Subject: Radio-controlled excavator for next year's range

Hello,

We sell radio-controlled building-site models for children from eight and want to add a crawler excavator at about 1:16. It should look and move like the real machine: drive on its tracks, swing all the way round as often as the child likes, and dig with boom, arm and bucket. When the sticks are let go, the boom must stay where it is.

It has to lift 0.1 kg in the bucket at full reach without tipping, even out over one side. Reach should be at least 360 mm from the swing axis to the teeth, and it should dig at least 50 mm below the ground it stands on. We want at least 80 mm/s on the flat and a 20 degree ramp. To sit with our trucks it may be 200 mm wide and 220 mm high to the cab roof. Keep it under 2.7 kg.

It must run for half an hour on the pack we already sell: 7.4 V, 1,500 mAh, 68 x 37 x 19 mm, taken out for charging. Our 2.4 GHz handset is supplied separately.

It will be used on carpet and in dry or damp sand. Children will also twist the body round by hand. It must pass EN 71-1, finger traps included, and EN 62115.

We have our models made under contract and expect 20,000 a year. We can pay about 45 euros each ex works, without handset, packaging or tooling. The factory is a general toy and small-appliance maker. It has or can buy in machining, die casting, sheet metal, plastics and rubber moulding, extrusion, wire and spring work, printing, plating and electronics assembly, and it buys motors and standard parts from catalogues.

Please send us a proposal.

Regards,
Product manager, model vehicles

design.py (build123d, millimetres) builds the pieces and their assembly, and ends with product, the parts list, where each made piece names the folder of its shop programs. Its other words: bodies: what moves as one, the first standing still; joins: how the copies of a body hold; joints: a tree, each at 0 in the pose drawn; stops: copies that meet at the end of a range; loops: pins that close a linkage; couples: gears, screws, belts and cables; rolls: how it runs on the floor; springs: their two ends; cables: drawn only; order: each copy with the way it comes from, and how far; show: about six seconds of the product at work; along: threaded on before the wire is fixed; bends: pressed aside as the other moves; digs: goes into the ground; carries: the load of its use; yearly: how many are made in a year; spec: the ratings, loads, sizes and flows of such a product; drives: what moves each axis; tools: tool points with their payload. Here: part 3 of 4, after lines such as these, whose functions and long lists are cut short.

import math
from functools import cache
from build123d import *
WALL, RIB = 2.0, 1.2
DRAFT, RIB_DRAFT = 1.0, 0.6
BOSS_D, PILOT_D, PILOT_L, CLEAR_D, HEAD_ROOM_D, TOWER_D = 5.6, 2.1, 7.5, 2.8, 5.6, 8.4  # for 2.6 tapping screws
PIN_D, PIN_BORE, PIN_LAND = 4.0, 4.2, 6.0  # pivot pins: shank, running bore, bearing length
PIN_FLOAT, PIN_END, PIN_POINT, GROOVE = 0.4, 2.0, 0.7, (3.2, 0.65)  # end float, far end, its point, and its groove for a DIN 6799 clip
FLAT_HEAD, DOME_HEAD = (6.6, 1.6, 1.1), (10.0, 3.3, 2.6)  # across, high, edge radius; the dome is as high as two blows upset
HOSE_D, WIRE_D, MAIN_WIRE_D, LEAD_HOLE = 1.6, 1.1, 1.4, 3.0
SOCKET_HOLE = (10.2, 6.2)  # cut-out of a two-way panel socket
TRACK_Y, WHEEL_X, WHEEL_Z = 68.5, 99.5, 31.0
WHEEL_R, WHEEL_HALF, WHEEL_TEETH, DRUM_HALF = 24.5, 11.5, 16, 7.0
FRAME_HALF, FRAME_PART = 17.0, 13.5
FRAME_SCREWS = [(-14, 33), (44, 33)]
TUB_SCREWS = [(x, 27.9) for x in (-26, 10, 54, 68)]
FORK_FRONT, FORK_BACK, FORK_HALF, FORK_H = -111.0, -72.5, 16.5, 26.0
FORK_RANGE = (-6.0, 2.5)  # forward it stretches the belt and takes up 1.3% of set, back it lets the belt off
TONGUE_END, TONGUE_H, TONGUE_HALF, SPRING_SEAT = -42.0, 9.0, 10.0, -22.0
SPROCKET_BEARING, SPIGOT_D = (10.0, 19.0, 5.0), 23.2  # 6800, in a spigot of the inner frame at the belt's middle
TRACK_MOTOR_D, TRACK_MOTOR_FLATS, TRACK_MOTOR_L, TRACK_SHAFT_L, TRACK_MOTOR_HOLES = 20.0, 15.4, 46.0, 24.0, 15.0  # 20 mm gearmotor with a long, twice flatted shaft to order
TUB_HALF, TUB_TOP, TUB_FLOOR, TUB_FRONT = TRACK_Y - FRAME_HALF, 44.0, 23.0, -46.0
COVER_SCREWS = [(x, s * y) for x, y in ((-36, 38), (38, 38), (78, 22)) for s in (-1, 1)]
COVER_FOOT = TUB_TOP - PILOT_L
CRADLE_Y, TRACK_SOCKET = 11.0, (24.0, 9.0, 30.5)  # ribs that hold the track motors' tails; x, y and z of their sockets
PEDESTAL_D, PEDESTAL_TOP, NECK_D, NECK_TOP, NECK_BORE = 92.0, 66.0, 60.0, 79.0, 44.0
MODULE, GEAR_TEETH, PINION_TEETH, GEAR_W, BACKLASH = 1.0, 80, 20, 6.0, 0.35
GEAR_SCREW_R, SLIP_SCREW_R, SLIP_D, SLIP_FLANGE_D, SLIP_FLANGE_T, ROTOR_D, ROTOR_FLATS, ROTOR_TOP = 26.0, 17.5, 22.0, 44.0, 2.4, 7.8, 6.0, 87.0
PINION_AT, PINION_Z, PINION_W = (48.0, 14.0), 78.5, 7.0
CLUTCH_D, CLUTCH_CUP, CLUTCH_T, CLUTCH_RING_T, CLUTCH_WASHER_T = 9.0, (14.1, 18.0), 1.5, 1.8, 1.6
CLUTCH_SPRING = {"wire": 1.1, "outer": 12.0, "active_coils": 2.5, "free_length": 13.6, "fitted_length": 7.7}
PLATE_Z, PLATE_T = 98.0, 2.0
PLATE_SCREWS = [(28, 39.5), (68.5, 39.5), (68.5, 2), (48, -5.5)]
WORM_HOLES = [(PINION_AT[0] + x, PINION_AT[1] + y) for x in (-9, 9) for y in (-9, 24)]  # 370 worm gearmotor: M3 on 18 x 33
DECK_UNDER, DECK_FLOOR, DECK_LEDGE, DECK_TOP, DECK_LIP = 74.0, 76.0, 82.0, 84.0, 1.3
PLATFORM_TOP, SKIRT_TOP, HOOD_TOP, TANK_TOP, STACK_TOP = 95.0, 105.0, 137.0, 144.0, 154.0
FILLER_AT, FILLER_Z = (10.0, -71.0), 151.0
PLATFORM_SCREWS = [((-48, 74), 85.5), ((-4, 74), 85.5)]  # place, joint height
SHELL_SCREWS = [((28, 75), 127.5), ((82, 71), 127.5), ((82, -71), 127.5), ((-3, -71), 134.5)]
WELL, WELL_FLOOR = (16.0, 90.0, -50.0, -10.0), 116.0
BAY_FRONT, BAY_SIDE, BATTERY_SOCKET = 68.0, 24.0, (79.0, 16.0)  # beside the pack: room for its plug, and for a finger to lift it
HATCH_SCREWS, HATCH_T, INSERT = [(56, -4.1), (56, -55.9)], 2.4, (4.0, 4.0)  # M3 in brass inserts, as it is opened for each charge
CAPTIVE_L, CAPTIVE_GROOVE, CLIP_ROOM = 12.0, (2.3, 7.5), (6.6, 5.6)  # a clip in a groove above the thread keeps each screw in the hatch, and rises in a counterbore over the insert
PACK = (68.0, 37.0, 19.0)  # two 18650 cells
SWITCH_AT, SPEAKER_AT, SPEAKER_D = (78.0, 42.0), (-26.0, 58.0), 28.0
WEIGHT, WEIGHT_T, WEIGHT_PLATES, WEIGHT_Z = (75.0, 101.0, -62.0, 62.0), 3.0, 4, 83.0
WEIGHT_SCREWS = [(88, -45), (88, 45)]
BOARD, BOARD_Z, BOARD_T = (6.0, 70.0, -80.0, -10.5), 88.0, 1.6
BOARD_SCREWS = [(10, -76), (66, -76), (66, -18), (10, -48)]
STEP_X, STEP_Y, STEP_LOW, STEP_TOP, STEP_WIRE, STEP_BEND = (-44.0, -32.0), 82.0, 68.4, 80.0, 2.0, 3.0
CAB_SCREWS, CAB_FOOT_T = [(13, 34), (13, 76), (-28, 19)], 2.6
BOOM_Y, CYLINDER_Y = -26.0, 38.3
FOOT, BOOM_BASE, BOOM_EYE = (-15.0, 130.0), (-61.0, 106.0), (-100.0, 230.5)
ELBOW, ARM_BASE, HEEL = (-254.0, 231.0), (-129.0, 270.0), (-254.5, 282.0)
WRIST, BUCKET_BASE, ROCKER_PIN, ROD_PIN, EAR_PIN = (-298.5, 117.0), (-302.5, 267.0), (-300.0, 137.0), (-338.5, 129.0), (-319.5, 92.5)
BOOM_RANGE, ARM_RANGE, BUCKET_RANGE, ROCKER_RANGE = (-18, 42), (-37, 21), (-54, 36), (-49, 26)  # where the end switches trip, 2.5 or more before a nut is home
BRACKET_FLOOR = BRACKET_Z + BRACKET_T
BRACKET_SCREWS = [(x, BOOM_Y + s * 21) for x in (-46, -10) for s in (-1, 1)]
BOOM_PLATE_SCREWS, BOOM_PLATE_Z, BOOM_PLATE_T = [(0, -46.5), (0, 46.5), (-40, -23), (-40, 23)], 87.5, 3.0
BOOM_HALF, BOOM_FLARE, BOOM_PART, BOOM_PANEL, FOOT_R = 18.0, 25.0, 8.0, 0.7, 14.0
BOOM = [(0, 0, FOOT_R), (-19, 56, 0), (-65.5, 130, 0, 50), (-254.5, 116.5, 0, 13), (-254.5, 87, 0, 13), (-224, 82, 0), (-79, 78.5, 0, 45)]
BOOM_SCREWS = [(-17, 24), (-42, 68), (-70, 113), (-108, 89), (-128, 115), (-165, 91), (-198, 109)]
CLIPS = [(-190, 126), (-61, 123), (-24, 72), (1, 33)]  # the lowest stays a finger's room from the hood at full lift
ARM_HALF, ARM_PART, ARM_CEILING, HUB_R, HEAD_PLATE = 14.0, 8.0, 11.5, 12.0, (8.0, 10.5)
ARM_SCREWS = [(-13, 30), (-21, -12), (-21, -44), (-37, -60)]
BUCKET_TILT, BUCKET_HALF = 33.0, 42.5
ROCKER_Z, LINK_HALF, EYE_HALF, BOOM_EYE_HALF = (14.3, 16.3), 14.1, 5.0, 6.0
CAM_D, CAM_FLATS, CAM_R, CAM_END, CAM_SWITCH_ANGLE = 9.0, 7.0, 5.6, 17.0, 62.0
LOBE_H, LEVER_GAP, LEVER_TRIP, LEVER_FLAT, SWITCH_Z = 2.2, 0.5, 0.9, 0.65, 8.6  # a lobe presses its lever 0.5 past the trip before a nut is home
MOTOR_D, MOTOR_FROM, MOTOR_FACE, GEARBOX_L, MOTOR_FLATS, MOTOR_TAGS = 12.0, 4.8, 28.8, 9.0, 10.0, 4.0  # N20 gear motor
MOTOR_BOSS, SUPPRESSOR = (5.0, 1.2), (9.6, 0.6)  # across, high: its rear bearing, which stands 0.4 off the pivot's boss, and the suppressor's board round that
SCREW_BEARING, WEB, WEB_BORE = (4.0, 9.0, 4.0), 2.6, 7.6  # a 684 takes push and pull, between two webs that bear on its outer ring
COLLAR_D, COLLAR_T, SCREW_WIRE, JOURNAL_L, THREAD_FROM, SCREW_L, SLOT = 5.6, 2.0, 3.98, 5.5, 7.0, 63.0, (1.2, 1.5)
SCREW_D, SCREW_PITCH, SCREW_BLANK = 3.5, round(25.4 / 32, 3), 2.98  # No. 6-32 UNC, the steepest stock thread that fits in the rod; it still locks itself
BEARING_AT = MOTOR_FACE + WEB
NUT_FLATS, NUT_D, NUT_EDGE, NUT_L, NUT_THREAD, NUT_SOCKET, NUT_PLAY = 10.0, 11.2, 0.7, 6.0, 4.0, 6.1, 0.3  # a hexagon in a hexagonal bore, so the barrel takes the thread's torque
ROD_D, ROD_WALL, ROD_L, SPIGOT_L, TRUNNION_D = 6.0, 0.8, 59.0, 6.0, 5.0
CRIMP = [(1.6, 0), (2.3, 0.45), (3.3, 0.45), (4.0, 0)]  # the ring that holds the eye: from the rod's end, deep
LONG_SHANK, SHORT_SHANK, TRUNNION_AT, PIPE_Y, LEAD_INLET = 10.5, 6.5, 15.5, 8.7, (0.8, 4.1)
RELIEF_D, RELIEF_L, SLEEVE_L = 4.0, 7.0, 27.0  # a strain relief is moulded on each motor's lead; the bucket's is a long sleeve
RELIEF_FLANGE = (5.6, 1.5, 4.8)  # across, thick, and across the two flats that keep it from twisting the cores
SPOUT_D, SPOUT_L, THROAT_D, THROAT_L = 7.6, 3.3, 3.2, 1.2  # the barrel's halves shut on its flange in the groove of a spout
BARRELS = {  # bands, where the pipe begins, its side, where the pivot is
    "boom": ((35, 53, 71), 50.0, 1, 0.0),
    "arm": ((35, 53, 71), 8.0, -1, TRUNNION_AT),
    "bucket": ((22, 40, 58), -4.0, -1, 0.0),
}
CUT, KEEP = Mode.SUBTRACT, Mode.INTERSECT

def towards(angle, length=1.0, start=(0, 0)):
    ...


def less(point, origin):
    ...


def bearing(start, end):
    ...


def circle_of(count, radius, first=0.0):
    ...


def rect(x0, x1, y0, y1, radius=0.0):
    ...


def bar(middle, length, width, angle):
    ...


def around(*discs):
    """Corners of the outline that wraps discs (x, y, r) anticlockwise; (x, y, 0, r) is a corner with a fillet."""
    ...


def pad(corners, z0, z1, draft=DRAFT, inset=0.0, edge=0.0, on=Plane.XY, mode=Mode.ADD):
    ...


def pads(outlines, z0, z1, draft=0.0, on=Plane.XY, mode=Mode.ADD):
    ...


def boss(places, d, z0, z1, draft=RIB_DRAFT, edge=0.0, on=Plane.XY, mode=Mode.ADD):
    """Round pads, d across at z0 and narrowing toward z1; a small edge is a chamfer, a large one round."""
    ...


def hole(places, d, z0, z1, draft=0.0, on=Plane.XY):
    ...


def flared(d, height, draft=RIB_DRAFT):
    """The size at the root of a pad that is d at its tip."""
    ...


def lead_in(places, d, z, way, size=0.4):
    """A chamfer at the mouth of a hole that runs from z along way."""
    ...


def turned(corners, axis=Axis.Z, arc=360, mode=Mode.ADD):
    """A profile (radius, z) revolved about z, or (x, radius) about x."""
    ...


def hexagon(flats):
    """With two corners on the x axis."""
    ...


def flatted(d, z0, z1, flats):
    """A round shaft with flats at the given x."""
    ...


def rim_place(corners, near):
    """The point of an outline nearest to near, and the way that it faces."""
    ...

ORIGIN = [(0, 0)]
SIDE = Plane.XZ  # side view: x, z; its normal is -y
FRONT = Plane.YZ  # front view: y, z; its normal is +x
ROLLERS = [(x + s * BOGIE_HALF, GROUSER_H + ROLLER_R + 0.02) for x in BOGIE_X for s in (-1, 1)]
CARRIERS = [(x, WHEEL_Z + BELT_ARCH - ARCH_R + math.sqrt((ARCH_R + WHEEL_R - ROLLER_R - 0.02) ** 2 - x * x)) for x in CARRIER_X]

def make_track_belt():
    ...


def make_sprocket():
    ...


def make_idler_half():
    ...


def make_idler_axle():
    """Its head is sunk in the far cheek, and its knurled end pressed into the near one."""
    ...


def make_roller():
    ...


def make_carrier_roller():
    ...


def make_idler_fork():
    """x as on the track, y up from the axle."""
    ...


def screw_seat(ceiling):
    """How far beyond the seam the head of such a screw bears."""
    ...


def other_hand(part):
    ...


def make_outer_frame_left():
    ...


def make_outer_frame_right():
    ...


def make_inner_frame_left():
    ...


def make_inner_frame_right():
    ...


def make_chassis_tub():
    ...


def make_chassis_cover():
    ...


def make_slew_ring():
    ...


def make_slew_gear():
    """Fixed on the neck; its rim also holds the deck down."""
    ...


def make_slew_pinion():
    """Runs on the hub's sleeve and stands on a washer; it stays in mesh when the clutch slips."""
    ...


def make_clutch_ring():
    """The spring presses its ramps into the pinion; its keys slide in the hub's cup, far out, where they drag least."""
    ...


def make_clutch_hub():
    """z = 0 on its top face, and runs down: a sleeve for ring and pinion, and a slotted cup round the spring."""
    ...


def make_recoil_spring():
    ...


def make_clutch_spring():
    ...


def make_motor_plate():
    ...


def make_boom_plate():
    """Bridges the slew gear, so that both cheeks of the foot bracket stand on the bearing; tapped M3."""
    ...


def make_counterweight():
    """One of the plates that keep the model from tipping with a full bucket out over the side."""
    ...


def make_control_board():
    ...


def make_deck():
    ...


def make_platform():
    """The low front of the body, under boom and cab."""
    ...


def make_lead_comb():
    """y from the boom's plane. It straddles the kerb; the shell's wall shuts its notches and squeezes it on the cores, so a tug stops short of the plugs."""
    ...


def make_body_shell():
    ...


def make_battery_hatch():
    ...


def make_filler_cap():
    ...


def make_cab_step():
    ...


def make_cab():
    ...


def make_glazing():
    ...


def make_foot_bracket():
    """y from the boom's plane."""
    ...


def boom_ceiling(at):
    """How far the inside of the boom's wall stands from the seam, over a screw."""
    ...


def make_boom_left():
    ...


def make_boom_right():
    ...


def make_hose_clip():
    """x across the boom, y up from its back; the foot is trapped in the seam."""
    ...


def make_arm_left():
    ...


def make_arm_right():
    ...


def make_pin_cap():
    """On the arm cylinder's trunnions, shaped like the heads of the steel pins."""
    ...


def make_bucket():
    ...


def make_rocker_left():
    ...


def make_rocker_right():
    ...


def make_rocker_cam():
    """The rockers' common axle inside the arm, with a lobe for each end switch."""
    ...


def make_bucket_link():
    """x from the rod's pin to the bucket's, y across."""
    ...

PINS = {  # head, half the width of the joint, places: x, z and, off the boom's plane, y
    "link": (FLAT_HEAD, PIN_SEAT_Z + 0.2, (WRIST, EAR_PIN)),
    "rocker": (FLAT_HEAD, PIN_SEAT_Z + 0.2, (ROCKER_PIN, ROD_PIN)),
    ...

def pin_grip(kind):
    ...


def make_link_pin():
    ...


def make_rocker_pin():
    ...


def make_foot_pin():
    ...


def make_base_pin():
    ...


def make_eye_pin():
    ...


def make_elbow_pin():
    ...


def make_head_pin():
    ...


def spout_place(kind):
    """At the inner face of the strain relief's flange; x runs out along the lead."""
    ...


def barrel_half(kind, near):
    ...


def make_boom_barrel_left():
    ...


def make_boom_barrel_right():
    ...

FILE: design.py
def make_arm_barrel_left():
    return barrel_half("arm", True)


def make_arm_barrel_right():
    return other_hand(barrel_half("arm", False))


def make_bucket_barrel_left():
    return barrel_half("bucket", True)


def make_bucket_barrel_right():
    return other_hand(barrel_half("bucket", False))


def make_lead_screw():
    """z = 0 under the head. Head and clip hold the bearing's inner ring; the slotted face takes only the motor's tang. The thread is greased."""
    r, journal, blank, race = SCREW_D / 2, SCREW_WIRE / 2, SCREW_BLANK / 2, SCREW_BEARING[2]
    head = [(0, COLLAR_T), (COLLAR_D / 2, COLLAR_T, 0.4), (COLLAR_D / 2, 0, 0.3), (journal, 0)]
    with BuildPart() as screw:
        turned(head + [(journal, -JOURNAL_L), (blank, -JOURNAL_L - 0.3), (blank, -THREAD_FROM), (r, -THREAD_FROM), (r, 0.4 - SCREW_L), (r - 0.4, -SCREW_L), (0, -SCREW_L)])
        turned(rect(GROOVE[0] / 2, SCREW_D, -race - GROOVE[1], -race), mode=CUT)
        pad(bar((0, 0), 10, SLOT[0], 0), COLLAR_T, COLLAR_T - SLOT[1], 0, mode=CUT)
    return screw.part


def make_rod_nut():
    with BuildPart() as nut:
        Cylinder(NUT_D / 2, NUT_L, align=(Align.CENTER, Align.CENTER, Align.MIN))
        chamfer(nut.edges().filter_by(GeomType.CIRCLE), NUT_EDGE)
        pad(hexagon(NUT_FLATS), 0, NUT_L, 0, mode=KEEP)
        hole(ORIGIN, SCREW_D, 0, NUT_L)
        hole(ORIGIN, NUT_SOCKET, NUT_THREAD, NUT_L)
        lead_in(ORIGIN, NUT_SOCKET, NUT_L, -1, 0.3)
    return nut.part


def rod_tube(crimp):
    side = lambda r: [(r, ROD_L), *((r - deep, ROD_L - at) for at, deep in crimp), (r, 0)]
    with BuildPart() as rod:
        turned(side(ROD_D / 2) + side(ROD_D / 2 - ROD_WALL)[::-1])
    return rod.part


def make_rod():
    return rod_tube(CRIMP)


def rod_eye(shank, half_width):
    with BuildPart() as eye:
        for side in (-1, 1):
            boss(ORIGIN, 11, 0, side * half_width, DRAFT, edge=0.8)
            pad(rect(-shank + 1, -3, -3.6, 3.6), 0, side * 2.1, 0)
        boss(ORIGIN, 8.4, -shank, -shank + 2.4, 0, edge=0.5, on=FRONT)
        r, end = ROD_D / 2 - ROD_WALL, -shank - SPIGOT_L
        turned([(-shank, 0), (-shank, r), *((-shank - at, r - deep) for at, deep in CRIMP), (end + 0.5, r), (end, r - 0.5), (end, 0)], Axis.X)
        for side in (-1, 1):
            hole(ORIGIN, flared(PIN_BORE, half_width), side * half_width, 0, RIB_DRAFT)
            lead_in(ORIGIN, flared(PIN_BORE, half_width), side * half_width, -side, 0.3)
    return eye.part


def make_boom_rod_eye():
    return rod_eye(LONG_SHANK, BOOM_EYE_HALF)


def make_rod_eye():
    return rod_eye(SHORT_SHANK, EYE_HALF)


# ---------------------------------------------------------------- bought parts
def pan_screw(d, length, head_d, head_h, point):
    with BuildPart() as screw:
        turned([(0, head_h), (head_d / 3, head_h), (head_d / 2, head_h / 2), (head_d / 2, 0), (d / 2, 0), (d / 2, point - length), (d / 2 - min(point, 0.4 * d), -length), (0, -length)])
        pads([bar((0, 0), head_d / 2, d / 4, a) for a in (0, 90)], head_h, head_h / 3, mode=CUT)
    return screw.part


def tapping_screw(d, length):
    return pan_screw(d, length, round(1.9 * d, 1), 0.83 * d, 0.8 * d)


def captive_screw():
    with BuildPart() as screw:
        add(pan_screw(3, CAPTIVE_L, 5.6, 2.4, 0.36))
        turned(rect(CAPTIVE_GROOVE[0] / 2, 2, -CAPTIVE_GROOVE[1], GROOVE[1] - CAPTIVE_GROOVE[1]), mode=CUT)
    return screw.part


def ball_bearing(bore, d, width):
    """Its inner ring, and its outer ring with balls and shields."""
    land, shield = round(bore + 0.32 * (d - bore), 1), bore + 0.7 * (d - bore)
    with BuildPart() as outer:
        add(washer(land + 0.05, d, width))
        hole(ORIGIN, shield, 0, 0.3)
        hole(ORIGIN, shield, width, width - 0.3)
    return washer(bore, land, width), outer.part


def plug_nose(play):
    """Its cut corner is the key."""
    x, y = 2.8 + play, 2 + play
    return [(-x, -y), (x - 1, -y), (x, 1 - y), (x, y), (-x, y)]


def panel_socket():
    """z = 0 on the panel's face."""
    side = SOCKET_HOLE[0] / 2 - 0.1
    latch = [(3.7, -8), (side, -8), (side, -5), (side + 0.5, -WALL - 0.1), (side, -WALL - 0.1), (side, -0.8), (side - 0.6, -0.8), (side - 0.6, -7), (3.7, -7)]
    with BuildPart() as socket:
        pad(bar((0, 0), 7.6, 6, 0), -8, 7, 0)
        pad(bar((0, 0), 2 * side, 6, 0), 0, -0.5, 0)
        pad(bar((0, 0), 12.4, 8, 0), 0, 1, 0)
        pads([[(s * x, z) for x, z in latch] for s in (-1, 1)], -1.5, 1.5, on=SIDE)
        pad([(2.9, 5.5), (3.5, 5.5), (3.5, 6.2), (2.9, 7)], -1.5, 1.5, 0, on=FRONT)  # catch for the plug
        pad(plug_nose(0.05), 7, 0, 0, mode=CUT)
    return socket.part


def lead_plug():
    """z as in its socket."""
    with BuildPart() as plug:
        pad(plug_nose(0), 0.2, 7, 0)
        pad(bar((0, 0), 7.6, 6, 0), 7, 13, 0)
        pad([(2.9, 12.6), (4.3, 12.6), (4.3, 3.6), (3.7, 3.6), (3.1, 5.4), (3.6, 5.4), (3.6, 11.4), (2.9, 11.4)], -1.5, 1.5, 0, on=FRONT)  # latch
    return plug.part


def brass_insert():
    with BuildPart() as insert:
        boss(ORIGIN, INSERT[0], 0, -INSERT[1], 0)
        hole(ORIGIN, 3, 0, -INSERT[1])
    return insert.part


def washer(bore, d, t):
    with BuildPart() as ring:
        boss(ORIGIN, d, 0, t, 0)
        hole(ORIGIN, bore, 0, t)
    return ring.part


def e_clip(groove, d, t):
    with BuildPart() as clip:
        add(washer(groove, d, t))
        pad([(0, -0.42 * groove), (d, -0.5 * groove), (d, 0.5 * groove), (0, 0.42 * groove)], 0, t, 0, mode=CUT)
    return clip.part


def track_motor():
    with BuildPart() as motor:
        boss(ORIGIN, TRACK_MOTOR_D, 0, -20, 0)
        add(flatted(TRACK_MOTOR_D, -20, 2 - TRACK_MOTOR_L, [s * TRACK_MOTOR_FLATS / 2 for s in (-1, 1)]))
        pads([bar((0, s * 6), 2, 0.5, 0) for s in (-1, 1)], 2 - TRACK_MOTOR_L, -TRACK_MOTOR_L)
        boss(ORIGIN, 7, 0, 1, 0)
        hole(ORIGIN, 4.05, 1, -6)
        hole([(s * TRACK_MOTOR_HOLES / 2, 0) for s in (-1, 1)], 2.5, 0, -4)
    return motor.part


def track_shaft():
    with BuildPart() as shaft:
        boss(ORIGIN, 4, -6, 3, 0)
        add(flatted(4, 3, TRACK_SHAFT_L, [-1.5, 1.5]))
        hole(ORIGIN, 2, TRACK_SHAFT_L, TRACK_SHAFT_L - 6)
    return shaft.part

def slew_motor():
    """z = 0 on the gear case's face; the shaft points down."""
    with BuildPart() as motor:
        pad(rect(-16, 16, -15, 31, 3), 0, 21.5, 0)
        boss([(0, 11.5)], 24.4, -31, -62, 0, on=SIDE)
        pads([bar((s * 8, 11.5), 0.5, 2, 0) for s in (-1, 1)], -62, -64, on=SIDE)
        hole(ORIGIN, 6.05, 0, 8)
        hole([less(at, PINION_AT) for at in WORM_HOLES], 3, 0, 6)
    return motor.part


SLEW_FACE = PLATE_Z + PLATE_T
CLUTCH_SPRING_Z = PINION_Z + PINION_W + CLUTCH_RING_T
CLUTCH_TOP = CLUTCH_SPRING_Z + CLUTCH_SPRING["fitted_length"] + CLUTCH_T
SLEW_CLIPS = (PINION_Z - 0.7, CLUTCH_TOP)


def slew_shaft():
    """Its length, second flat and two grooves are to order."""
    with BuildPart() as shaft:
        boss(ORIGIN, 6, 8, -1, 0)
        add(flatted(6, -1, PINION_Z - 1.8 - SLEW_FACE, [-2.5, 2.5]))
        for z in SLEW_CLIPS:
            turned(rect(2.5, 4, z - SLEW_FACE - 0.02, z - SLEW_FACE + 0.72), mode=CUT)
    return shaft.part


def cylinder_motor():
    """25.2 long over its rear bearing. Its suppressor brings both terminals out at one edge."""
    length = MOTOR_FACE - MOTOR_FROM
    with BuildPart() as motor:
        boss(ORIGIN, MOTOR_D, 0, -GEARBOX_L, 0)
        add(flatted(MOTOR_D, -GEARBOX_L, -length, [s * MOTOR_FLATS / 2 for s in (-1, 1)]))
        for d, high in (MOTOR_BOSS, SUPPRESSOR):
            boss(ORIGIN, d, -length, -length - high, 0)
        pads([bar((s * 0.75, -MOTOR_TAGS), 0.9, 0.4, 0) for s in (-1, 1)], -length, -length - 1.2)
        hole(ORIGIN, 3.04, 0, -4)
    return motor.part


def cylinder_shaft():
    """With a tang to order, which leaves the screw free along its axis."""
    reach = WEB - COLLAR_T
    with BuildPart() as shaft:
        boss(ORIGIN, 3, -4, reach - 0.3, 0)
        pad(bar((0, 0), 2.8, SLOT[0] - 0.2, 0), reach - 0.3, reach + SLOT[1] - 0.3, 0)
    return shaft.part


def strain_relief(length):
    """Moulded on the lead's two cores; x runs out along them from the flange's inner face."""
    flange, wide = RELIEF_FLANGE[0] / 2, RELIEF_FLANGE[1]
    with BuildPart() as relief:
        turned([(0, 0), (0, flange), (wide, flange), (wide, RELIEF_D / 2), (SPOUT_L + 1, RELIEF_D / 2), (length, RELIEF_D / 2 - 0.15), (length, 0)], Axis.X)
        pad(rect(-1, length + 1, -flange - 1, flange + 1), -RELIEF_FLANGE[2] / 2, RELIEF_FLANGE[2] / 2, 0, mode=KEEP)
        with BuildSketch(FRONT):
            SlotOverall(2 * MAIN_WIRE_D, MAIN_WIRE_D, rotation=90)
        extrude(amount=length, mode=CUT)
    return relief.part


def slip_ring():
    with BuildPart() as ring:
        boss(ORIGIN, SLIP_D, 0, -19, 0)
        boss(ORIGIN, SLIP_FLANGE_D, 0, SLIP_FLANGE_T, 0)
        hole(circle_of(3, SLIP_SCREW_R), CLEAR_D, 0, SLIP_FLANGE_T)
        hole(ORIGIN, ROTOR_D + 0.1, SLIP_FLANGE_T, -8)
    return ring.part


def slip_rotor():
    """Its two flats are to order."""
    with BuildPart() as rotor:
        boss(ORIGIN, ROTOR_D, -8, SLIP_FLANGE_T + 0.3, 0)
        add(flatted(ROTOR_D, SLIP_FLANGE_T + 0.3, ROTOR_TOP - NECK_TOP - WALL, [s * ROTOR_FLATS / 2 for s in (-1, 1)]))
    return rotor.part


def end_switch():
    """12.8 x 6.5 x 5.8 microswitch; the tip of its lever is the origin."""
    with BuildPart() as switch:
        pad(rect(4, 10.5, -11.4, 1.4), -2.9, 2.9, 0)
        pads([bar((12, y), 4, 0.5, 0) for y in (-10.1, 0.1)] + [bar((11, -5), 2, 0.5, 0)], -0.5, 0.5)
        hole([(9, -5 + s * 3.25) for s in (-1, 1)], 2, -2.9, 2.9)
        add(switch_lever(), mode=CUT)
    return switch.part


def switch_lever():
    with BuildPart() as lever:
        pad([(7.5, -10.6), (7.5, -10.3), (3.3, -10.3), (1.45, -2), (0.25, -0.55), (0.25, 0.55), (1.4, 1.95), (1.2, 2.1), (0, LEVER_FLAT), (0, -LEVER_FLAT), (1.2, -2.1), (3.05, -10.6)], -2, 2, 0)
    return lever.part


def diode():
    with BuildPart() as part:
        boss([(15.5, 0)], 2.7, 2.4, 7.6, 0, on=SIDE)
        boss([(15.5, 0)], 0.8, -0.3, 10.3, 0, on=SIDE)
        boss([(-10.1, 0), (0.1, 0)], 0.7, 14, 15.6, 0, on=FRONT)
    return part.part


def battery_pack():
    with BuildPart() as pack:
        with BuildSketch(FRONT):
            SlotOverall(PACK[1], PACK[2])
        extrude(amount=PACK[0] / 2, both=True)
    return pack.part


def main_switch():
    with BuildPart() as switch:
        latch = [(8, -11), (9.5, -11), (9.5, -7), (10.1, -WALL - 0.1), (9.5, -WALL - 0.1), (9.5, -0.8), (8.8, -0.8), (8.8, -10), (8, -10)]
        pad(bar((0, 0), 16.2, 12.8, 0), 0, -11, 0)
        pad(bar((0, 0), 19, 12.8, 0), 0, -0.5, 0)
        pads([[(s * x, z) for x, z in latch] for s in (-1, 1)], -4, 4, on=SIDE)
        pad(bar((0, 0), 21, 15, 0), 0, 2, 0)
        pad([(-8.3, 2), (8.3, 2), (8.3, 5.1), (-8.3, 3.1)], -5, 5, 0, on=SIDE)
        pads([bar((s * 3.5, 0), 0.8, 4.8, 0) for s in (-1, 1)], -11, -17.1)
    return switch.part


def speaker():
    with BuildPart() as part:
        turned([(0, 1.5), (12.5, 0.6), (12.5, 0), (SPEAKER_D / 2, 0), (SPEAKER_D / 2, 2.6), (8, 3.4), (8, 5.4), (0, 5.4)])
    return part.part


# ---------------------------------------------------------------- places
UP, DOWN, NEAR, FAR = (0, 0, 1), (0, 0, -1), (0, -1, 0), (0, 1, 0)
SIDES = (-1, 1)  # left (near), right (far)


def side_view(point, y=BOOM_Y, angle=0.0):
    """The place of a piece that is drawn in side view, its z toward the near side."""
    return Location((point[0], y, point[1])) * Rot(90, 0, 0) * Rot(0, 0, angle)


def facing(point, y, side):
    """The place of a round piece whose z points to that side."""
    return Location((point[0], y, point[1])) * Rot(-90 * side, 0, 0)


def level(point, z, down=False):
    return Location((*point, z)) * Rot(180 * down, 0, 0)


def on_boom(point):
    return point[0] + FOOT[0], point[1] + FOOT[1]


def on_arm(point):
    return point[0] + ELBOW[0], point[1] + ELBOW[1]


def xyz(point, y=BOOM_Y):
    return [point[0], y, point[1]]


CYLINDERS = {  # kind, base pin, rod pin, plane, shank of the eye
    "left boom": ("boom", BOOM_BASE, BOOM_EYE, BOOM_Y - CYLINDER_Y, LONG_SHANK),
    "right boom": ("boom", BOOM_BASE, BOOM_EYE, BOOM_Y + CYLINDER_Y, LONG_SHANK),
    "arm": ("arm", ARM_BASE, HEEL, BOOM_Y, SHORT_SHANK),
    "bucket": ("bucket", BUCKET_BASE, ROD_PIN, BOOM_Y, SHORT_SHANK),
}
ALONG, AGAINST = Rot(0, 90, 0), Rot(0, -90, 0)


def in_barrel(name, x=0.0, y=0.0):
    kind, base, end, plane, _ = CYLINDERS[name]
    return side_view(base, plane, bearing(base, end)) * Pos(x - BARRELS[kind][3], y, 0)


def at_spout(name):
    return in_barrel(name) * spout_place(CYLINDERS[name][0])


def rod_end(name):
    kind, base, end, _, shank = CYLINDERS[name]
    return math.dist(base, end) + BARRELS[kind][3] - shank


def nut_at(name):
    return rod_end(name) - ROD_L - NUT_THREAD


SCREWS = {  # 2.6 x 8
    "left tub": [facing(at, -TUB_HALF - WALL, -1) for at in TUB_SCREWS],
    "right tub": [facing(at, TUB_HALF + WALL, 1) for at in TUB_SCREWS],
    "left frame": [facing(at, -TRACK_Y + screw_seat(FRAME_HALF - WALL), -1) for at in FRAME_SCREWS],
    "right frame": [facing(at, TRACK_Y - screw_seat(FRAME_HALF - WALL), 1) for at in FRAME_SCREWS],
    "cover": [level(at, COVER_FOOT - 2, True) for at in COVER_SCREWS],
    "gear": [level(at, NECK_TOP + WALL) for at in circle_of(4, GEAR_SCREW_R, 45)],
    "slip ring": [level(at, NECK_TOP + WALL + SLIP_FLANGE_T) for at in circle_of(3, SLIP_SCREW_R)],
    "plate": [level(at, SLEW_FACE) for at in PLATE_SCREWS],
    "board": [level(at, BOARD_Z + BOARD_T) for at in BOARD_SCREWS],
    "platform": [level(at, top - 2, True) for at, top in PLATFORM_SCREWS],
    "shell": [level(at, top - 2, True) for at, top in SHELL_SCREWS],
    "cab": [level(at, PLATFORM_TOP + CAB_FOOT_T) for at in CAB_SCREWS],
    "boom": [facing(on_boom(at), BOOM_Y - screw_seat(boom_ceiling(at)), 1) for at in BOOM_SCREWS],
    "arm": [facing(on_arm(at), BOOM_Y - screw_seat(ARM_CEILING), 1) for at in ARM_SCREWS],
}
PIN_PLACES = {kind: [facing(at, BOOM_Y + sum(at[2:]) - half, -1) for at in places] for kind, (_, half, places) in PINS.items()}
PIN_CLIPS = {kind: [facing(at, BOOM_Y + sum(at[2:]) + half + PIN_FLOAT + 0.02, 1) for at in places] for kind, (_, half, places) in PINS.items()}
SWITCHES = [side_view(pivot, BOOM_Y + s * SWITCH_Z, angle) * Pos(radius + LEVER_GAP, 0, 0) for pivot, radius, angle in ((FOOT, FOOT_R, -90), (ELBOW, HUB_R, 0), (ROCKER_PIN, CAM_R, CAM_SWITCH_ANGLE)) for s in SIDES]
CLIP_PLACES = [Plane(xyz(on_boom(at)), x_dir=FAR, z_dir=xyz(towards(angle - 90), 0)).location for at, angle in (rim_place(around(*BOOM), near_to) for near_to in CLIPS)]
WHEELS = ROLLERS + CARRIERS
SOCKETS = [level(BATTERY_SOCKET, WELL_FLOOR), *(Plane((TRACK_SOCKET[0], s * TRACK_SOCKET[1], TRACK_SOCKET[2]), x_dir=NEAR, z_dir=(-1, 0, 0)).location for s in SIDES)]

if __name__ == "__main__":
    belt, sprocket, idler, roller, fork, recoil = make_track_belt(), make_sprocket(), make_idler_half(), make_roller(), make_idler_fork(), make_recoil_spring()
    carrier_roller, weight, cap, clip, link_pin, rocker_pin = make_carrier_roller(), make_counterweight(), make_pin_cap(), make_hose_clip(), make_link_pin(), make_rocker_pin()
    lead_screw, nut, rod, long_eye, short_eye = make_lead_screw(), make_rod_nut(), make_rod(), make_boom_rod_eye(), make_rod_eye()
    boom_barrel_left, boom_barrel_right = make_boom_barrel_left(), make_boom_barrel_right()
    drive, drive_shaft, motor, motor_shaft, relief = track_motor(), track_shaft(), cylinder_motor(), cylinder_shaft(), strain_relief(RELIEF_L)
    boom_motor, boom_motor_shaft = cylinder_motor(), cylinder_shaft()
    (hub_inner, hub_outer), (screw_inner, screw_outer) = ball_bearing(*SPROCKET_BEARING), ball_bearing(*SCREW_BEARING)
    switch, lever, rectifier, small_clip, large_clip = end_switch(), switch_lever(), diode(), e_clip(3.2, 7, 0.6), e_clip(5, 11, 0.7)
    screw, long_screw, weight_screw = tapping_screw(2.6, 8), tapping_screw(2.6, 10), tapping_screw(2.9, 19)
    head_pin, base_pin, idler_axle, insert, socket, plug = make_head_pin(), make_base_pin(), make_idler_axle(), brass_insert(), panel_socket(), lead_plug()
    m2, m25, m3, long_m3 = pan_screw(2, 6, 4, 1.6, 0.24), pan_screw(2.5, 6, 5, 2.1, 0.3), pan_screw(3, 6, 5.6, 2.4, 0.36), pan_screw(3, 12, 5.6, 2.4, 0.36)
    hatch_screw, hatch_clip, screw_clip = captive_screw(), e_clip(CAPTIVE_GROOVE[0], 6, 0.6), e_clip(3.2, 7, 0.6)
    axle, boom_pair = (WHEEL_X, WHEEL_Z), ("left boom", "right boom")
    assembly = Compound(children=[
        Location() * make_chassis_tub(),  # Chassis tub-1
        Location() * make_chassis_cover(),  # Chassis cover-1
        side_view((0, 0), -TRACK_Y) * make_outer_frame_left(),  # Outer frame left-1
        side_view((0, 0), -TRACK_Y) * make_inner_frame_left(),  # Inner frame left-1
        side_view((0, 0), TRACK_Y) * make_outer_frame_right(),  # Outer frame right-1
        side_view((0, 0), TRACK_Y) * make_inner_frame_right(),  # Inner frame right-1
        *[side_view((0, WHEEL_Z), s * TRACK_Y) * belt for s in SIDES],  # Track belt
        *[facing(axle, s * TRACK_Y, s) * sprocket for s in SIDES],  # Sprocket
        *[side_view((-WHEEL_X, WHEEL_Z), s * TRACK_Y, 180 / WHEEL_TEETH) * Rot(0, turn, 0) * idler for s in SIDES for turn in (0, 180)],  # Idler half
        *[side_view((0, WHEEL_Z), s * TRACK_Y) * fork for s in SIDES],  # Idler fork
        *[facing((-WHEEL_X, WHEEL_Z), s * TRACK_Y + FORK_HALF - FLAT_HEAD[1], 1) * idler_axle for s in SIDES],  # Idler axle
        *[Location((TONGUE_END, s * TRACK_Y, WHEEL_Z)) * ALONG * recoil for s in SIDES],  # Recoil spring
        *[facing(at, s * TRACK_Y, s) * roller for s in SIDES for at in ROLLERS],  # Roller
        *[facing(at, s * TRACK_Y, s) * carrier_roller for s in SIDES for at in CARRIERS],  # Carrier roller
        *[facing(axle, s * TUB_HALF, s) * drive for s in SIDES],  # Track motor
        *[facing(axle, s * TUB_HALF, s) * drive_shaft for s in SIDES],  # Track motor shaft
        *[facing((WHEEL_X + k * TRACK_MOTOR_HOLES / 2, WHEEL_Z), s * (TRACK_Y - FRAME_PART), s) * m25 for s in SIDES for k in (-1, 1)],  # Track motor screw
        *[facing(axle, s * (TUB_HALF + TRACK_SHAFT_L + WALL), s) * m2 for s in SIDES],  # Sprocket screw
        *[facing(axle, s * (TRACK_Y - SPROCKET_BEARING[2] / 2), s) * hub_inner for s in SIDES],  # Sprocket bearing inner
        *[facing(axle, s * (TRACK_Y - SPROCKET_BEARING[2] / 2), s) * hub_outer for s in SIDES],  # Sprocket bearing outer
        level((0, 0), PEDESTAL_TOP) * make_slew_ring(),  # Slew ring-1
        level((0, 0), NECK_TOP) * make_slew_gear(),  # Slew gear-1
        level((0, 0), NECK_TOP + WALL) * slip_ring(),  # Slip ring-1
        level((0, 0), NECK_TOP + WALL) * Rot(0, 0, 90) * slip_rotor(),  # Slip ring rotor-1
        Location() * make_deck(),  # Deck-1
        Location((0, STEP_Y, 0)) * make_cab_step(),  # Cab step-1
        level((0, 0), PLATE_Z) * make_motor_plate(),  # Motor plate-1
        level(PINION_AT, SLEW_FACE) * slew_motor(),  # Slew motor-1
        level(PINION_AT, SLEW_FACE) * slew_shaft(),  # Slew motor shaft-1
        *[level(at, PLATE_Z, True) * m3 for at in WORM_HOLES],  # Slew motor screw
        level(PINION_AT, PINION_Z) * make_slew_pinion(),  # Slew pinion-1
        level(PINION_AT, PINION_Z + PINION_W) * make_clutch_ring(),  # Clutch ring-1
        level(PINION_AT, CLUTCH_TOP, True) * make_clutch_hub(),  # Clutch hub-1
        level(PINION_AT, CLUTCH_SPRING_Z) * make_clutch_spring(),  # Clutch spring-1
        level(PINION_AT, PINION_Z) * washer(6.4, 12, CLUTCH_WASHER_T),  # Clutch washer-1
        *[level(PINION_AT, z) * large_clip for z in SLEW_CLIPS],  # Clutch clip
        *[level((0, 0), WEIGHT_Z + k * WEIGHT_T) * weight for k in range(WEIGHT_PLATES)],  # Counterweight
        *[level(at, WEIGHT_Z + WEIGHT_PLATES * WEIGHT_T) * weight_screw for at in WEIGHT_SCREWS],  # Counterweight screw
        level((0, 0), BOARD_Z) * make_control_board(),  # Control board-1
        level(SPEAKER_AT, DECK_FLOOR) * speaker(),  # Speaker-1
        level((0, 0), BOOM_PLATE_Z) * make_boom_plate(),  # Boom plate-1
        *[level(at, BOOM_PLATE_Z + BOOM_PLATE_T) * long_screw for at in BOOM_PLATE_SCREWS],  # Boom plate screw
        Location() * make_platform(),  # Platform-1
        Location((0, BOOM_Y, 0)) * make_lead_comb(),  # Lead comb-1
        Location() * make_body_shell(),  # Body shell-1
        *[level(at, HOOD_TOP - CLIP_ROOM[1]) * insert for at in HATCH_SCREWS],  # Hatch insert
        level(SWITCH_AT, HOOD_TOP) * main_switch(),  # Main switch-1
        level(FILLER_AT, FILLER_Z - 0.2) * make_filler_cap(),  # Filler cap-1
        level((WELL[0] + PACK[0] / 2 + 0.6, (WELL[2] + WELL[3]) / 2), WELL_FLOOR + PACK[2] / 2) * battery_pack(),  # Battery pack-1
        level((0, 0), HOOD_TOP) * make_battery_hatch(),  # Battery hatch-1
        *[level(at, HOOD_TOP + HATCH_T) * hatch_screw for at in HATCH_SCREWS],  # Hatch screw
        *[level(at, HOOD_TOP + HATCH_T - CAPTIVE_GROOVE[1] + 0.02) * hatch_clip for at in HATCH_SCREWS],  # Hatch clip
        *[place * socket for place in SOCKETS],  # Socket
        *[place * plug for place in SOCKETS],  # Plug
        Location() * make_cab(),  # Cab-1
        Location() * make_glazing(),  # Glazing-1
        Location((0, BOOM_Y, 0)) * make_foot_bracket(),  # Foot bracket-1
        *[level(at, BRACKET_FLOOR) * long_m3 for at in BRACKET_SCREWS],  # Bracket screw
        side_view(FOOT) * make_boom_left(),  # Boom left-1
        side_view(FOOT) * make_boom_right(),  # Boom right-1
        *[place * clip for place in CLIP_PLACES],  # Hose clip
        side_view(ELBOW) * make_arm_left(),  # Arm left-1
        side_view(ELBOW) * make_arm_right(),  # Arm right-1
        side_view(WRIST, angle=BUCKET_TILT) * make_bucket(),  # Bucket-1
        side_view(ROCKER_PIN) * make_rocker_left(),  # Rocker left-1
        side_view(ROCKER_PIN) * make_rocker_right(),  # Rocker right-1
        side_view(ROCKER_PIN) * make_rocker_cam(),  # Rocker cam-1
        side_view(ROD_PIN, angle=bearing(ROD_PIN, EAR_PIN)) * Rot(-90, 0, 0) * make_bucket_link(),  # Bucket link-1
        *[place * link_pin for place in PIN_PLACES["link"]],  # Link pin
        *[place * rocker_pin for place in PIN_PLACES["rocker"]],  # Rocker pin
        PIN_PLACES["foot"][0] * make_foot_pin(),  # Foot pin-1
        *[place * base_pin for place in PIN_PLACES["base"]],  # Base pin
        PIN_PLACES["eye"][0] * make_eye_pin(),  # Eye pin-1
        PIN_PLACES["elbow"][0] * make_elbow_pin(),  # Elbow pin-1
        *[place * head_pin for place in PIN_PLACES["head"]],  # Head pin
        *[place * small_clip for places in PIN_CLIPS.values() for place in places],  # Pin clip
        *[facing(ARM_BASE, BOOM_Y + s * (BOOM_PART + 3.2), s) * cap for s in SIDES],  # Pin cap
        *[in_barrel(name) * boom_barrel_left for name in boom_pair],  # Boom barrel left
        *[in_barrel(name) * boom_barrel_right for name in boom_pair],  # Boom barrel right
        in_barrel("arm") * make_arm_barrel_left(),  # Arm barrel left-1
        in_barrel("arm") * make_arm_barrel_right(),  # Arm barrel right-1
        in_barrel("bucket") * make_bucket_barrel_left(),  # Bucket barrel left-1
        in_barrel("bucket") * make_bucket_barrel_right(),  # Bucket barrel right-1
        *[in_barrel(name, MOTOR_FACE) * ALONG * Rot(0, 0, 180) * boom_motor for name in boom_pair],  # Boom motor
        *[in_barrel(name, MOTOR_FACE) * ALONG * boom_motor_shaft for name in boom_pair],  # Boom motor shaft
        *[in_barrel(name, MOTOR_FACE) * ALONG * motor for name in ("arm", "bucket")],  # Cylinder motor
        *[in_barrel(name, MOTOR_FACE) * ALONG * motor_shaft for name in ("arm", "bucket")],  # Cylinder motor shaft
        *[at_spout(name) * relief for name in (*boom_pair, "arm")],  # Strain relief
        at_spout("bucket") * strain_relief(SLEEVE_L),  # Lead sleeve-1
        *[in_barrel(name, BEARING_AT) * ALONG * screw_inner for name in CYLINDERS],  # Screw bearing inner
        *[in_barrel(name, BEARING_AT) * ALONG * screw_outer for name in CYLINDERS],  # Screw bearing outer
        *[in_barrel(name, BEARING_AT + SCREW_BEARING[2] + 0.02) * ALONG * screw_clip for name in CYLINDERS],  # Screw clip
        *[in_barrel(name, BEARING_AT) * AGAINST * lead_screw for name in CYLINDERS],  # Lead screw
        *[in_barrel(name, nut_at(name)) * ALONG * Rot(0, 0, 90) * nut for name in CYLINDERS],  # Rod nut
        *[in_barrel(name, rod_end(name) - ROD_L) * ALONG * rod for name in CYLINDERS],  # Rod
        *[in_barrel(name, rod_end(name) + LONG_SHANK) * long_eye for name in boom_pair],  # Boom rod eye
        *[in_barrel(name, rod_end(name) + SHORT_SHANK) * short_eye for name in ("arm", "bucket")],  # Rod eye
        *[place * switch for place in SWITCHES],  # End switch
        *[place * lever for place in SWITCHES],  # End switch lever
        *[place * rectifier for place in SWITCHES],  # Diode
        *[place * screw for places in SCREWS.values() for place in places],  # Screw
    ])


# ---------------------------------------------------------------- product
TURQUOISE, GREY, BLACK = "#3fd2e0 plastic", "#767d90 plastic", "black plastic"


def copies(name, *numbers):
    return [f"{name}-{n}" for n in numbers]


def every(name, count):
    return copies(name, *range(1, count + 1))


def numbered(name, groups, *keys):
    owners = [key for key, places in groups.items() for _ in places]
    return [f"{name}-{n}" for n, key in enumerate(owners, 1) if key in keys]


def screws(*keys):
    return numbered("Screw", SCREWS, *keys)


def pins(kind):
    """The pins of that kind, then their clips."""
    return every(f"{kind.title()} pin", len(PIN_CLIPS[kind])) + numbered("Pin clip", PIN_CLIPS, kind)


def switch_set(*numbers):
    return [f"{name}-{n}" for n in numbers for name in ("End switch", "End switch lever", "Diode")]


def made(material, finish, *names, **more):
    return {name: {"folder": name.lower().replace(" ", "_"), "material": material, "finish": finish, **more} for name in names}


def tapped(d, pitch, start, end, male=False):
    return {"male": male, "d": d, "pitch": pitch, "from": list(start), "to": list(end)}


def unit(name, finish, **parts):
    return {part.replace("_", " "): {"bought": name, "finish": finish, "material": "mild steel S235", **more} for part, more in parts.items()}


def put(names, way=None, travel=None, **more):
    return {"put": [names] if isinstance(names, str) else list(names), **({"from": list(way), "travel": travel} if way else {}), **more}


def pin_steps(kind, k=0):
    pin, clip = pins(kind)[k :: len(PIN_CLIPS[kind])]
    return [put(pin, NEAR, round(pin_grip(kind) + 5)), put(clip, (-1, 0, 0), 8)]


def hinge(name, on, at, axis=NEAR, span=None, moves=None, **more):
    return {"name": name, "type": "hinge", "on": on, "moves": moves or name, "at": list(at), "axis": list(axis), **({"range": list(span)} if span else {}), **more}


pieces = {
    **made("ABS", GREY, "Chassis tub", "Chassis cover", "Outer frame left", "Outer frame right", "Inner frame left", "Inner frame right", "Idler fork", "Idler half"),
    **made("PA6-GF30", GREY, "Sprocket"),
    **made("ABS", TURQUOISE, "Body shell", "Platform", "Battery hatch", "Boom left", "Boom right", "Arm left", "Arm right", "Bucket link"),
    **made("ABS", BLACK, "Bucket", "Pin cap", "Hose clip", *(f"{kind.title()} barrel {hand}" for kind in BARRELS for hand in ("left", "right"))),
    **made("ABS", "#1b2670 plastic", "Deck"),
    **made("ABS", "#e2dfc8 plastic", "Cab"),
    **made("ABS", "chrome", "Filler cap"),
    **made("PC", "#3d3828 plastic", "Glazing"),
    **made("PA6-GF30", BLACK, "Foot bracket", "Rocker left", "Rocker right", "Boom rod eye", "Rod eye"),
    **made("PA6", "white plastic", "Slew pinion"),
    **made("acetal (POM)", "white plastic", "Slew gear", "Clutch hub", "Clutch ring", "Rocker cam"),
    **made("acetal (POM)", BLACK, "Roller", "Carrier roller", "Slew ring"),
    **made("TPU", "black rubber", "Track belt"),
    **made("TPE", "black rubber", "Lead comb"),
    **made("steel DC01", "zinc steel", "Motor plate", "Counterweight"),
    **made("steel DC01", "zinc steel", "Boom plate", threads=[tapped(3, 0.5, (*at, BOOM_PLATE_T), (*at, 0)) for at in BRACKET_SCREWS]),
    **made("spring steel", "steel", "Recoil spring", "Clutch spring"),
    **made("steel C45", "blackened steel", "Cab step"),
    **made("cold-heading steel C10C", "nickel", "Link pin"),
    **made("cold-heading steel C10C", "blackened steel", "Rocker pin", "Foot pin", "Base pin", "Eye pin", "Elbow pin", "Head pin", "Idler axle"),
    **made("cold-heading steel C10C", "zinc steel", "Lead screw", threads=[tapped(SCREW_D, SCREW_PITCH, (0, 0, -THREAD_FROM), (0, 0, -SCREW_L), True)]),
    **made("brass C360", "brass", "Rod nut", threads=[tapped(SCREW_D, SCREW_PITCH, (0, 0, 0), (0, 0, NUT_THREAD))]),
    **made("stainless steel 304", "polished stainless steel", "Rod", set=True),
    **made("FR4", "green", "Control board"),
    **unit("20 mm spur gear motor with suppressor in its end cap, 6 V 390:1 37 rpm 0.45 N m", "steel",
           Track_motor={"grams": 44, "threads": [tapped(2.5, 0.45, (s * TRACK_MOTOR_HOLES / 2, 0, 0), (s * TRACK_MOTOR_HOLES / 2, 0, -4)) for s in SIDES]},
           Track_motor_shaft={"grams": 3, "threads": [tapped(2, 0.4, (0, 0, TRACK_SHAFT_L), (0, 0, TRACK_SHAFT_L - 6))]}),
    **unit("370 worm gear motor with suppressor in its end cap, 6 V 28 rpm 0.28 N m", "steel",
           Slew_motor={"grams": 155, "threads": [tapped(3, 0.5, (*less(at, PINION_AT), 0), (*less(at, PINION_AT), 6)) for at in WORM_HOLES]}, Slew_motor_shaft={"grams": 7}),
    **unit("N20 gear motor with round 12 mm gear case and suppressor, 6 V 50:1 490 rpm 0.015 N m 0.32 A, stall 0.084 N m 1.6 A", "steel", Cylinder_motor={"grams": 10}, Cylinder_motor_shaft={"grams": 0.3}),
    **unit("N20 gear motor with round 12 mm gear case and suppressor, 3 V 50:1 440 rpm 0.015 N m 0.59 A, stall 0.077 N m 2.7 A", "steel", Boom_motor={"grams": 10}, Boom_motor_shaft={"grams": 0.3}),
    **unit("capsule slip ring 22 mm, 6 ways 2 A", BLACK, Slip_ring={"grams": 14, "material": "ABS"}, Slip_ring_rotor={"grams": 3, "material": "ABS"}),
    **unit("subminiature lever microswitch 3 A 30 V, 0.9 mm to trip, 2.5 mm of travel", BLACK, End_switch={"grams": 0.6, "material": "PBT-GF30"}, End_switch_lever={"grams": 0.1, "material": "stainless spring steel 301", "finish": "steel", "flexible": True}),
    "Strain relief": {"bought": "flanged strain relief 4 x 7, moulded on a lead of two cores", "finish": "black rubber", "material": "TPE", "grams": 0.1},
    "Lead sleeve": {"bought": "flanged strain relief 4 x 27, moulded on a lead of two cores", "finish": "black rubber", "material": "TPE", "grams": 0.3},
    "Diode": {"bought": "rectifier diode 1N4001 1 A", "finish": BLACK, "material": "copper", "grams": 0.3},
    "Battery pack": {"bought": "Li-ion battery pack 7.4 V 1500 mAh with lead, and protection board with its thermistor", "finish": "blue plastic", "material": "PVC", "grams": 85},
    "Speaker": {"bought": "speaker 28 mm 32 ohm 0.5 W", "finish": "steel", "material": "mild steel S235", "grams": 7},
    "Main switch": {"bought": "snap-in rocker switch 21 x 15, 6 A", "finish": BLACK, "material": "PA6", "grams": 4},
    "Screw": {"bought": "TAPPING 2.6x8"},
    "Boom plate screw": {"bought": "TAPPING 2.6x10"},
    "Counterweight screw": {"bought": "TAPPING 2.9x19"},
    "Hatch screw": {"bought": "captive pan head screw M3x12, grooved for its clip", "finish": "zinc steel", "material": "mild steel S235", "grams": 0.8, "threads": [tapped(3, 0.5, (0, 0, -CAPTIVE_GROOVE[1]), (0, 0, -CAPTIVE_L), True)]},
    "Hatch clip": {"bought": "DIN6799 2.3"},
    "Socket": {"bought": "snap-in panel socket, 2 ways at 2.5 mm, 3 A, keyed", "finish": BLACK, "material": "PA6", "grams": 0.8},
    "Plug": {"bought": "latching plug, 2 ways at 2.5 mm, 3 A, keyed", "finish": BLACK, "material": "PA6", "grams": 0.5},
    "Hatch insert": {"bought": "INSERT M3x4"},
    # the next four go in with thread locker
    "Bracket screw": {"bought": "ISO7045 M3x12"},
    "Sprocket screw": {"bought": "ISO7045 M2x6"},
    "Track motor screw": {"bought": "ISO7045 M2.5x6"},
    "Slew motor screw": {"bought": "ISO7045 M3x6"},

    **{f"Sprocket bearing {ring}": {"bought": "BEARING 6800"} for ring in ("inner", "outer")},
    **{f"Screw bearing {ring}": {"bought": "BEARING 684"} for ring in ("inner", "outer")},
    "Screw clip": {"bought": "DIN6799 3.2"},
    "Clutch washer": {"bought": "ISO7089 M6"},
    "Pin clip": {"bought": "DIN6799 3.2"},
    "Clutch clip": {"bought": "DIN6799 5"},
}

bodies = {
    "undercarriage": ["Chassis tub-1"],
    "upper body": [
        *(f"{name}-1" for name in ("Deck", "Slew ring", "Slip ring rotor", "Cab step", "Motor plate", "Slew motor", "Control board", "Speaker", "Boom plate", "Platform", "Lead comb", "Body shell", "Main switch", "Filler cap", "Battery pack", "Battery hatch", "Cab", "Glazing", "Foot bracket")),
        *every("Boom plate screw", 4), *every("Hatch insert", 2), *every("Hatch screw", 2), *every("Hatch clip", 2), "Socket-1", "Plug-1",
        *every("Slew motor screw", 4), *every("Counterweight", WEIGHT_PLATES), *every("Counterweight screw", 2), *every("Bracket screw", 4),
        *screws("plate", "board", "platform", "shell", "cab"), *pins("foot"), *pins("base"), *switch_set(1, 2),
    ],
    "slew pinion": ["Slew motor shaft-1", "Slew pinion-1", "Clutch ring-1", "Clutch hub-1", "Clutch spring-1", "Clutch washer-1", *every("Clutch clip", 2)],
    "boom": ["Boom left-1", "Boom right-1", *pins("eye"), *pins("elbow"), *every("Hose clip", len(CLIPS)), *screws("boom"), *switch_set(3, 4)],
    "arm": ["Arm left-1", "Arm right-1", *pins("head"), *screws("arm"), *switch_set(5, 6)],
    "bucket": ["Bucket-1", *pins("link")],
    "rocker": ["Rocker left-1", "Rocker right-1", "Rocker cam-1", *pins("rocker")],
    "link": ["Bucket link-1"],
}
joints = [
    hinge("slew", "undercarriage", (0, 0, PEDESTAL_TOP), UP, moves="upper body"),
    hinge("slew pinion", "upper body", (*PINION_AT, PINION_Z), UP),
    hinge("boom", "upper body", xyz(FOOT), FAR, BOOM_RANGE),
    hinge("arm", "boom", xyz(ELBOW), NEAR, ARM_RANGE),
    hinge("bucket", "arm", xyz(WRIST), NEAR, BUCKET_RANGE),
    hinge("rocker", "arm", xyz(ROCKER_PIN), NEAR, ROCKER_RANGE),
    hinge("link", "rocker", xyz(ROD_PIN)),
]
loops = [{"between": ["link", "bucket"], "at": xyz(EAR_PIN), "axis": NEAR}]
couples = [{"follows": "slew pinion", "drive": "slew", "ratio": GEAR_TEETH / PINION_TEETH, "between": ["Slew pinion-1", "Slew gear-1"]}]
joins = [
    ["Cab step-1", "Deck-1", "glue"], ["Speaker-1", "Deck-1", "glue"], ["Main switch-1", "Body shell-1", "snap"], ["Filler cap-1", "Body shell-1", "glue"], ["Glazing-1", "Cab-1", "glue"],
    *([insert_, "Body shell-1", "press"] for insert_ in every("Hatch insert", 2)),  # knurled, and melted in
    *([cap_, f"Arm barrel {hand}-1", "glue"] for cap_, hand in zip(every("Pin cap", 2), ("left", "right"))),
    *([f"End switch-{n}", holder, "glue"] for n, holder in enumerate(("Foot bracket-1", "Foot bracket-1", "Boom left-1", "Boom right-1", "Arm left-1", "Arm right-1"), 1)),
    *([f"Diode-{n}", f"End switch-{n}", "solder"] for n in range(1, 7)),
    ["Socket-1", "Body shell-1", "snap"], ["Socket-2", "Chassis tub-1", "glue"], ["Socket-3", "Chassis tub-1", "glue"], *([f"Plug-{n}", f"Socket-{n}", "snap"] for n in (1, 2, 3)),
]
drives = [
    {"joint": "slew", "by": ["Slew motor-1", "Slew motor shaft-1"], "rated": 1.0, "peak": 1.2, "speed": 42},  # the clutch sets the peak
    # The greased thread (friction 0.15; it locks itself down to 0.08), its ball bearing and the nut's flats take 0.42 N mm per N, and 0.15 to let a load down.
    # A cylinder gives 30 N within its motor's rating, at 5.8 mm/s (boom) or 6.5 mm/s, and 60 N at the current limit.
    # The boom's two motors are in series: one current gives both one torque, and the voltage divides so that they keep in step, whatever their spread in speed.
    # Raising, they share the load. Lowering, at worst one pulls 8 N and the other pushes 23 N (12 and 34 N with a full bucket), at 3.5 to 5 N mm a motor.
    # The levers are 36 to 52 (boom), 42 to 51 (arm) and 17 to 38 (bucket); the torques are those of the shortest lever, the speeds the mean over the range.
    {"joint": "boom", "by": ["Boom motor-1", "Boom motor shaft-1"], "rated": 2.2, "peak": 4.4, "speed": 7},
    {"joint": "arm", "by": ["Cylinder motor-1", "Cylinder motor shaft-1"], "rated": 1.2, "peak": 2.4, "speed": 8},
    {"joint": "bucket", "by": ["Cylinder motor-2", "Cylinder motor shaft-2"], "rated": 0.5, "peak": 1.0, "speed": 13},
]
springs, stops, order = [], [], []

# the four cylinders
for n, (name, (kind, base, end, plane, _)) in enumerate(CYLINDERS.items(), 1):
    out, back, pair = xyz(towards(bearing(base, end)), 0), xyz(towards(bearing(end, base)), 0), n if kind == "boom" else 1
    left, right = (f"{kind.title()} barrel {hand}-{pair}" for hand in ("left", "right"))
    eye = f"Boom rod eye-{n}" if kind == "boom" else f"Rod eye-{n - 2}"
    case, shaft = (f"Boom {part}-{n}" if kind == "boom" else f"Cylinder {part}-{n - 2}" for part in ("motor", "motor shaft"))
    lead = "Lead sleeve-1" if kind == "bucket" else f"Strain relief-{n}"
    rings = [f"Screw bearing inner-{n}", f"Screw bearing outer-{n}"]
    carrier, worked = {"boom": ("upper body", "boom"), "arm": ("boom", "arm"), "bucket": ("arm", "rocker")}[kind]
    bodies[f"{name} barrel"] = [left, right, case, lead, rings[1], *(every("Pin cap", 2) if kind == "arm" else [])]
    bodies[f"{name} screw"] = [f"Lead screw-{n}", shaft, rings[0], f"Screw clip-{n}"]
    bodies[f"{name} rod"] = [f"Rod-{n}", f"Rod nut-{n}", eye]
    joints += [
        hinge(f"{name} barrel", carrier, xyz(base, plane)),
        hinge(f"{name} screw", f"{name} barrel", xyz(base, plane), out),
        {"name": f"{name} rod", "type": "slide", "on": f"{name} barrel", "moves": f"{name} rod", "at": xyz(base, plane), "axis": out},
    ]
    loops.append({"between": [f"{name} rod", worked], "at": xyz(end, plane), "axis": NEAR})
    couples.append({"follows": f"{name} screw", "drive": f"{name} rod", "ratio": -360 / SCREW_PITCH, "between": [f"Lead screw-{n}", f"Rod nut-{n}"]})
    joins += [[left, right, "weld"], [f"Rod-{n}", f"Rod nut-{n}", "solder"], [f"Rod-{n}", eye, "crimp"]]  # the weld is ultrasonic
    order += [
        {"group": f"{name} tube", "steps": [put(f"Rod nut-{n}"), put(f"Rod-{n}", out, 6)]},
        {"group": f"{name} rod", "steps": [put(eye), put(f"@{name} tube", back, 8)]},
        {"group": f"{name} works", "steps": [
            put(f"Lead screw-{n}"), put(rings, out, SCREW_L + 2), put(f"Screw clip-{n}", NEAR, 8), put(f"@{name} rod", out, 62), put([case, shaft], back, 6),
        ]},
        {"group": f"{name} cylinder", "steps": [put(right), put(f"@{name} works", NEAR, 12), put(lead, NEAR, 12), put(left, NEAR, 12)]},
    ]

# the two tracks
for n, (hand, s) in enumerate(zip(("left", "right"), SIDES), 1):
    y, out = s * TRACK_Y, (0, s, 0)
    halves = copies("Idler half", 2 * n - 1, 2 * n)
    rollers = [copy for name, places in (("Roller", ROLLERS), ("Carrier roller", CARRIERS)) for copy in every(name, n * len(places))[-len(places) :]]
    bodies[f"{hand} track"] = [f"Sprocket-{n}", f"Track motor shaft-{n}", f"Sprocket screw-{n}", f"Sprocket bearing inner-{n}"]
    bodies[f"{hand} fork"], bodies[f"{hand} idler"] = [f"Idler fork-{n}", f"Idler axle-{n}"], halves
    joints += [
        hinge(f"{hand} track", "undercarriage", (WHEEL_X, y, WHEEL_Z)),
        {"name": f"{hand} fork", "type": "slide", "on": "undercarriage", "moves": f"{hand} fork", "at": [FORK_BACK, y, WHEEL_Z], "axis": [1, 0, 0], "range": list(FORK_RANGE)},  # drawn with the belt unstretched
        hinge(f"{hand} idler", f"{hand} fork", (-WHEEL_X, y, WHEEL_Z)),
    ]
    stops += [{"joint": f"{hand} fork", "at": at, "between": [f"Idler fork-{n}", f"Outer frame {hand}-1"]} for at in FORK_RANGE]
    springs.append({"copy": f"Recoil spring-{n}", "from": [f"{hand} fork", [TONGUE_END, y, WHEEL_Z]], "to": ["undercarriage", [SPRING_SEAT, y, WHEEL_Z]]})
    on_track = [(f"{hand} idler", half) for half in halves] + [(f"{hand} roller {k}", roller_) for k, roller_ in enumerate(rollers, 1)]
    couples += [{"follows": joint, "drive": f"{hand} track", "between": [wheel, f"Sprocket-{n}"], "belt": f"Track belt-{n}"} for joint, wheel in on_track]
    for k, (roller_, at) in enumerate(zip(rollers, WHEELS), 1):
        bodies[f"{hand} roller {k}"] = [roller_]
        joints.append(hinge(f"{hand} roller {k}", "undercarriage", xyz(at, y)))
    joins += [[*halves, "weld"], [f"Idler axle-{n}", f"Idler fork-{n}", "press"]]  # the weld is ultrasonic, like the barrels'
    drives.append({"joint": f"{hand} track", "by": [f"Track motor-{n}", f"Track motor shaft-{n}"], "rated": 0.45, "peak": 0.68, "speed": 222})  # the current limit sets the peak; the belt slips on the ground before that
    order += [
        {"group": f"{hand} idler", "steps": [put(halves[0]), put(halves[1], FAR, 6)]},
        {"group": f"{hand} fork", "steps": [put(f"Idler fork-{n}"), put(f"@{hand} idler", (-1, 0, 0), 40), put(f"Idler axle-{n}", FAR, 34), put(f"Recoil spring-{n}", (1, 0, 0), 6)]},
        {"group": f"{hand} drive", "steps": [
            put(f"Inner frame {hand}-1"), put([f"Track motor-{n}", f"Track motor shaft-{n}"], (0, -s, 0), 30), put(copies("Track motor screw", 2 * n - 1, 2 * n), out, 24),
            put([f"Sprocket bearing inner-{n}", f"Sprocket bearing outer-{n}"], out, 12),
        ]},
    ]


def track_steps(n, hand, out):
    return [
        put(f"@{hand} drive", out, 50), put(screws(f"{hand} tub"), out, 25), put([bodies[f"{hand} roller {k + 1}"][0] for k in range(len(WHEELS))], out, 20), put(f"@{hand} fork", out, 20),
        put(f"Sprocket-{n}", out, 30), put(f"Sprocket screw-{n}", out, 20), put(f"Outer frame {hand}-1", out, 20), put(screws(f"{hand} frame"), out, 25),
        put(f"Track belt-{n}", in_place="wound"),  # an endless loop, stretched over the wheels with the idler pushed back
    ]


order += [
    *({"group": f"switch {n}", "steps": [put(switch_set(n)[:2]), put(f"Diode-{n}", (SWITCHES[n - 1].x_axis.direction), 4)]} for n in range(1, 7)),
    {"group": "undercarriage", "steps": [
        put("Chassis tub-1"), *track_steps(1, "left", NEAR), *track_steps(2, "right", FAR), put(copies("Socket", 2, 3), UP, 20),
        put(copies("Plug", 2, 3), (-1, 0, 0), 10),  # on the slip ring's leads, which are long enough to be plugged in just before the tub goes on
    ]},
    {"group": "slew drive", "steps": [
        put(["Slew motor-1", "Slew motor shaft-1"]), put("Motor plate-1", DOWN, 26), put(every("Slew motor screw", 4), DOWN, 26), put("Clutch clip-2", (-1, 0, 0), 9),
        put("Clutch hub-1", DOWN, 22), put("Clutch spring-1", DOWN, 20), put("Clutch ring-1", DOWN, 12), put("Slew pinion-1", DOWN, 12), put("Clutch washer-1", DOWN, 6), put("Clutch clip-1", (-1, 0, 0), 9),
    ]},
    {"group": "deck", "steps": [put("Deck-1"), put("Slew ring-1", DOWN, 12), put("Cab step-1", DOWN, 10), put("Speaker-1", UP, 10)]},
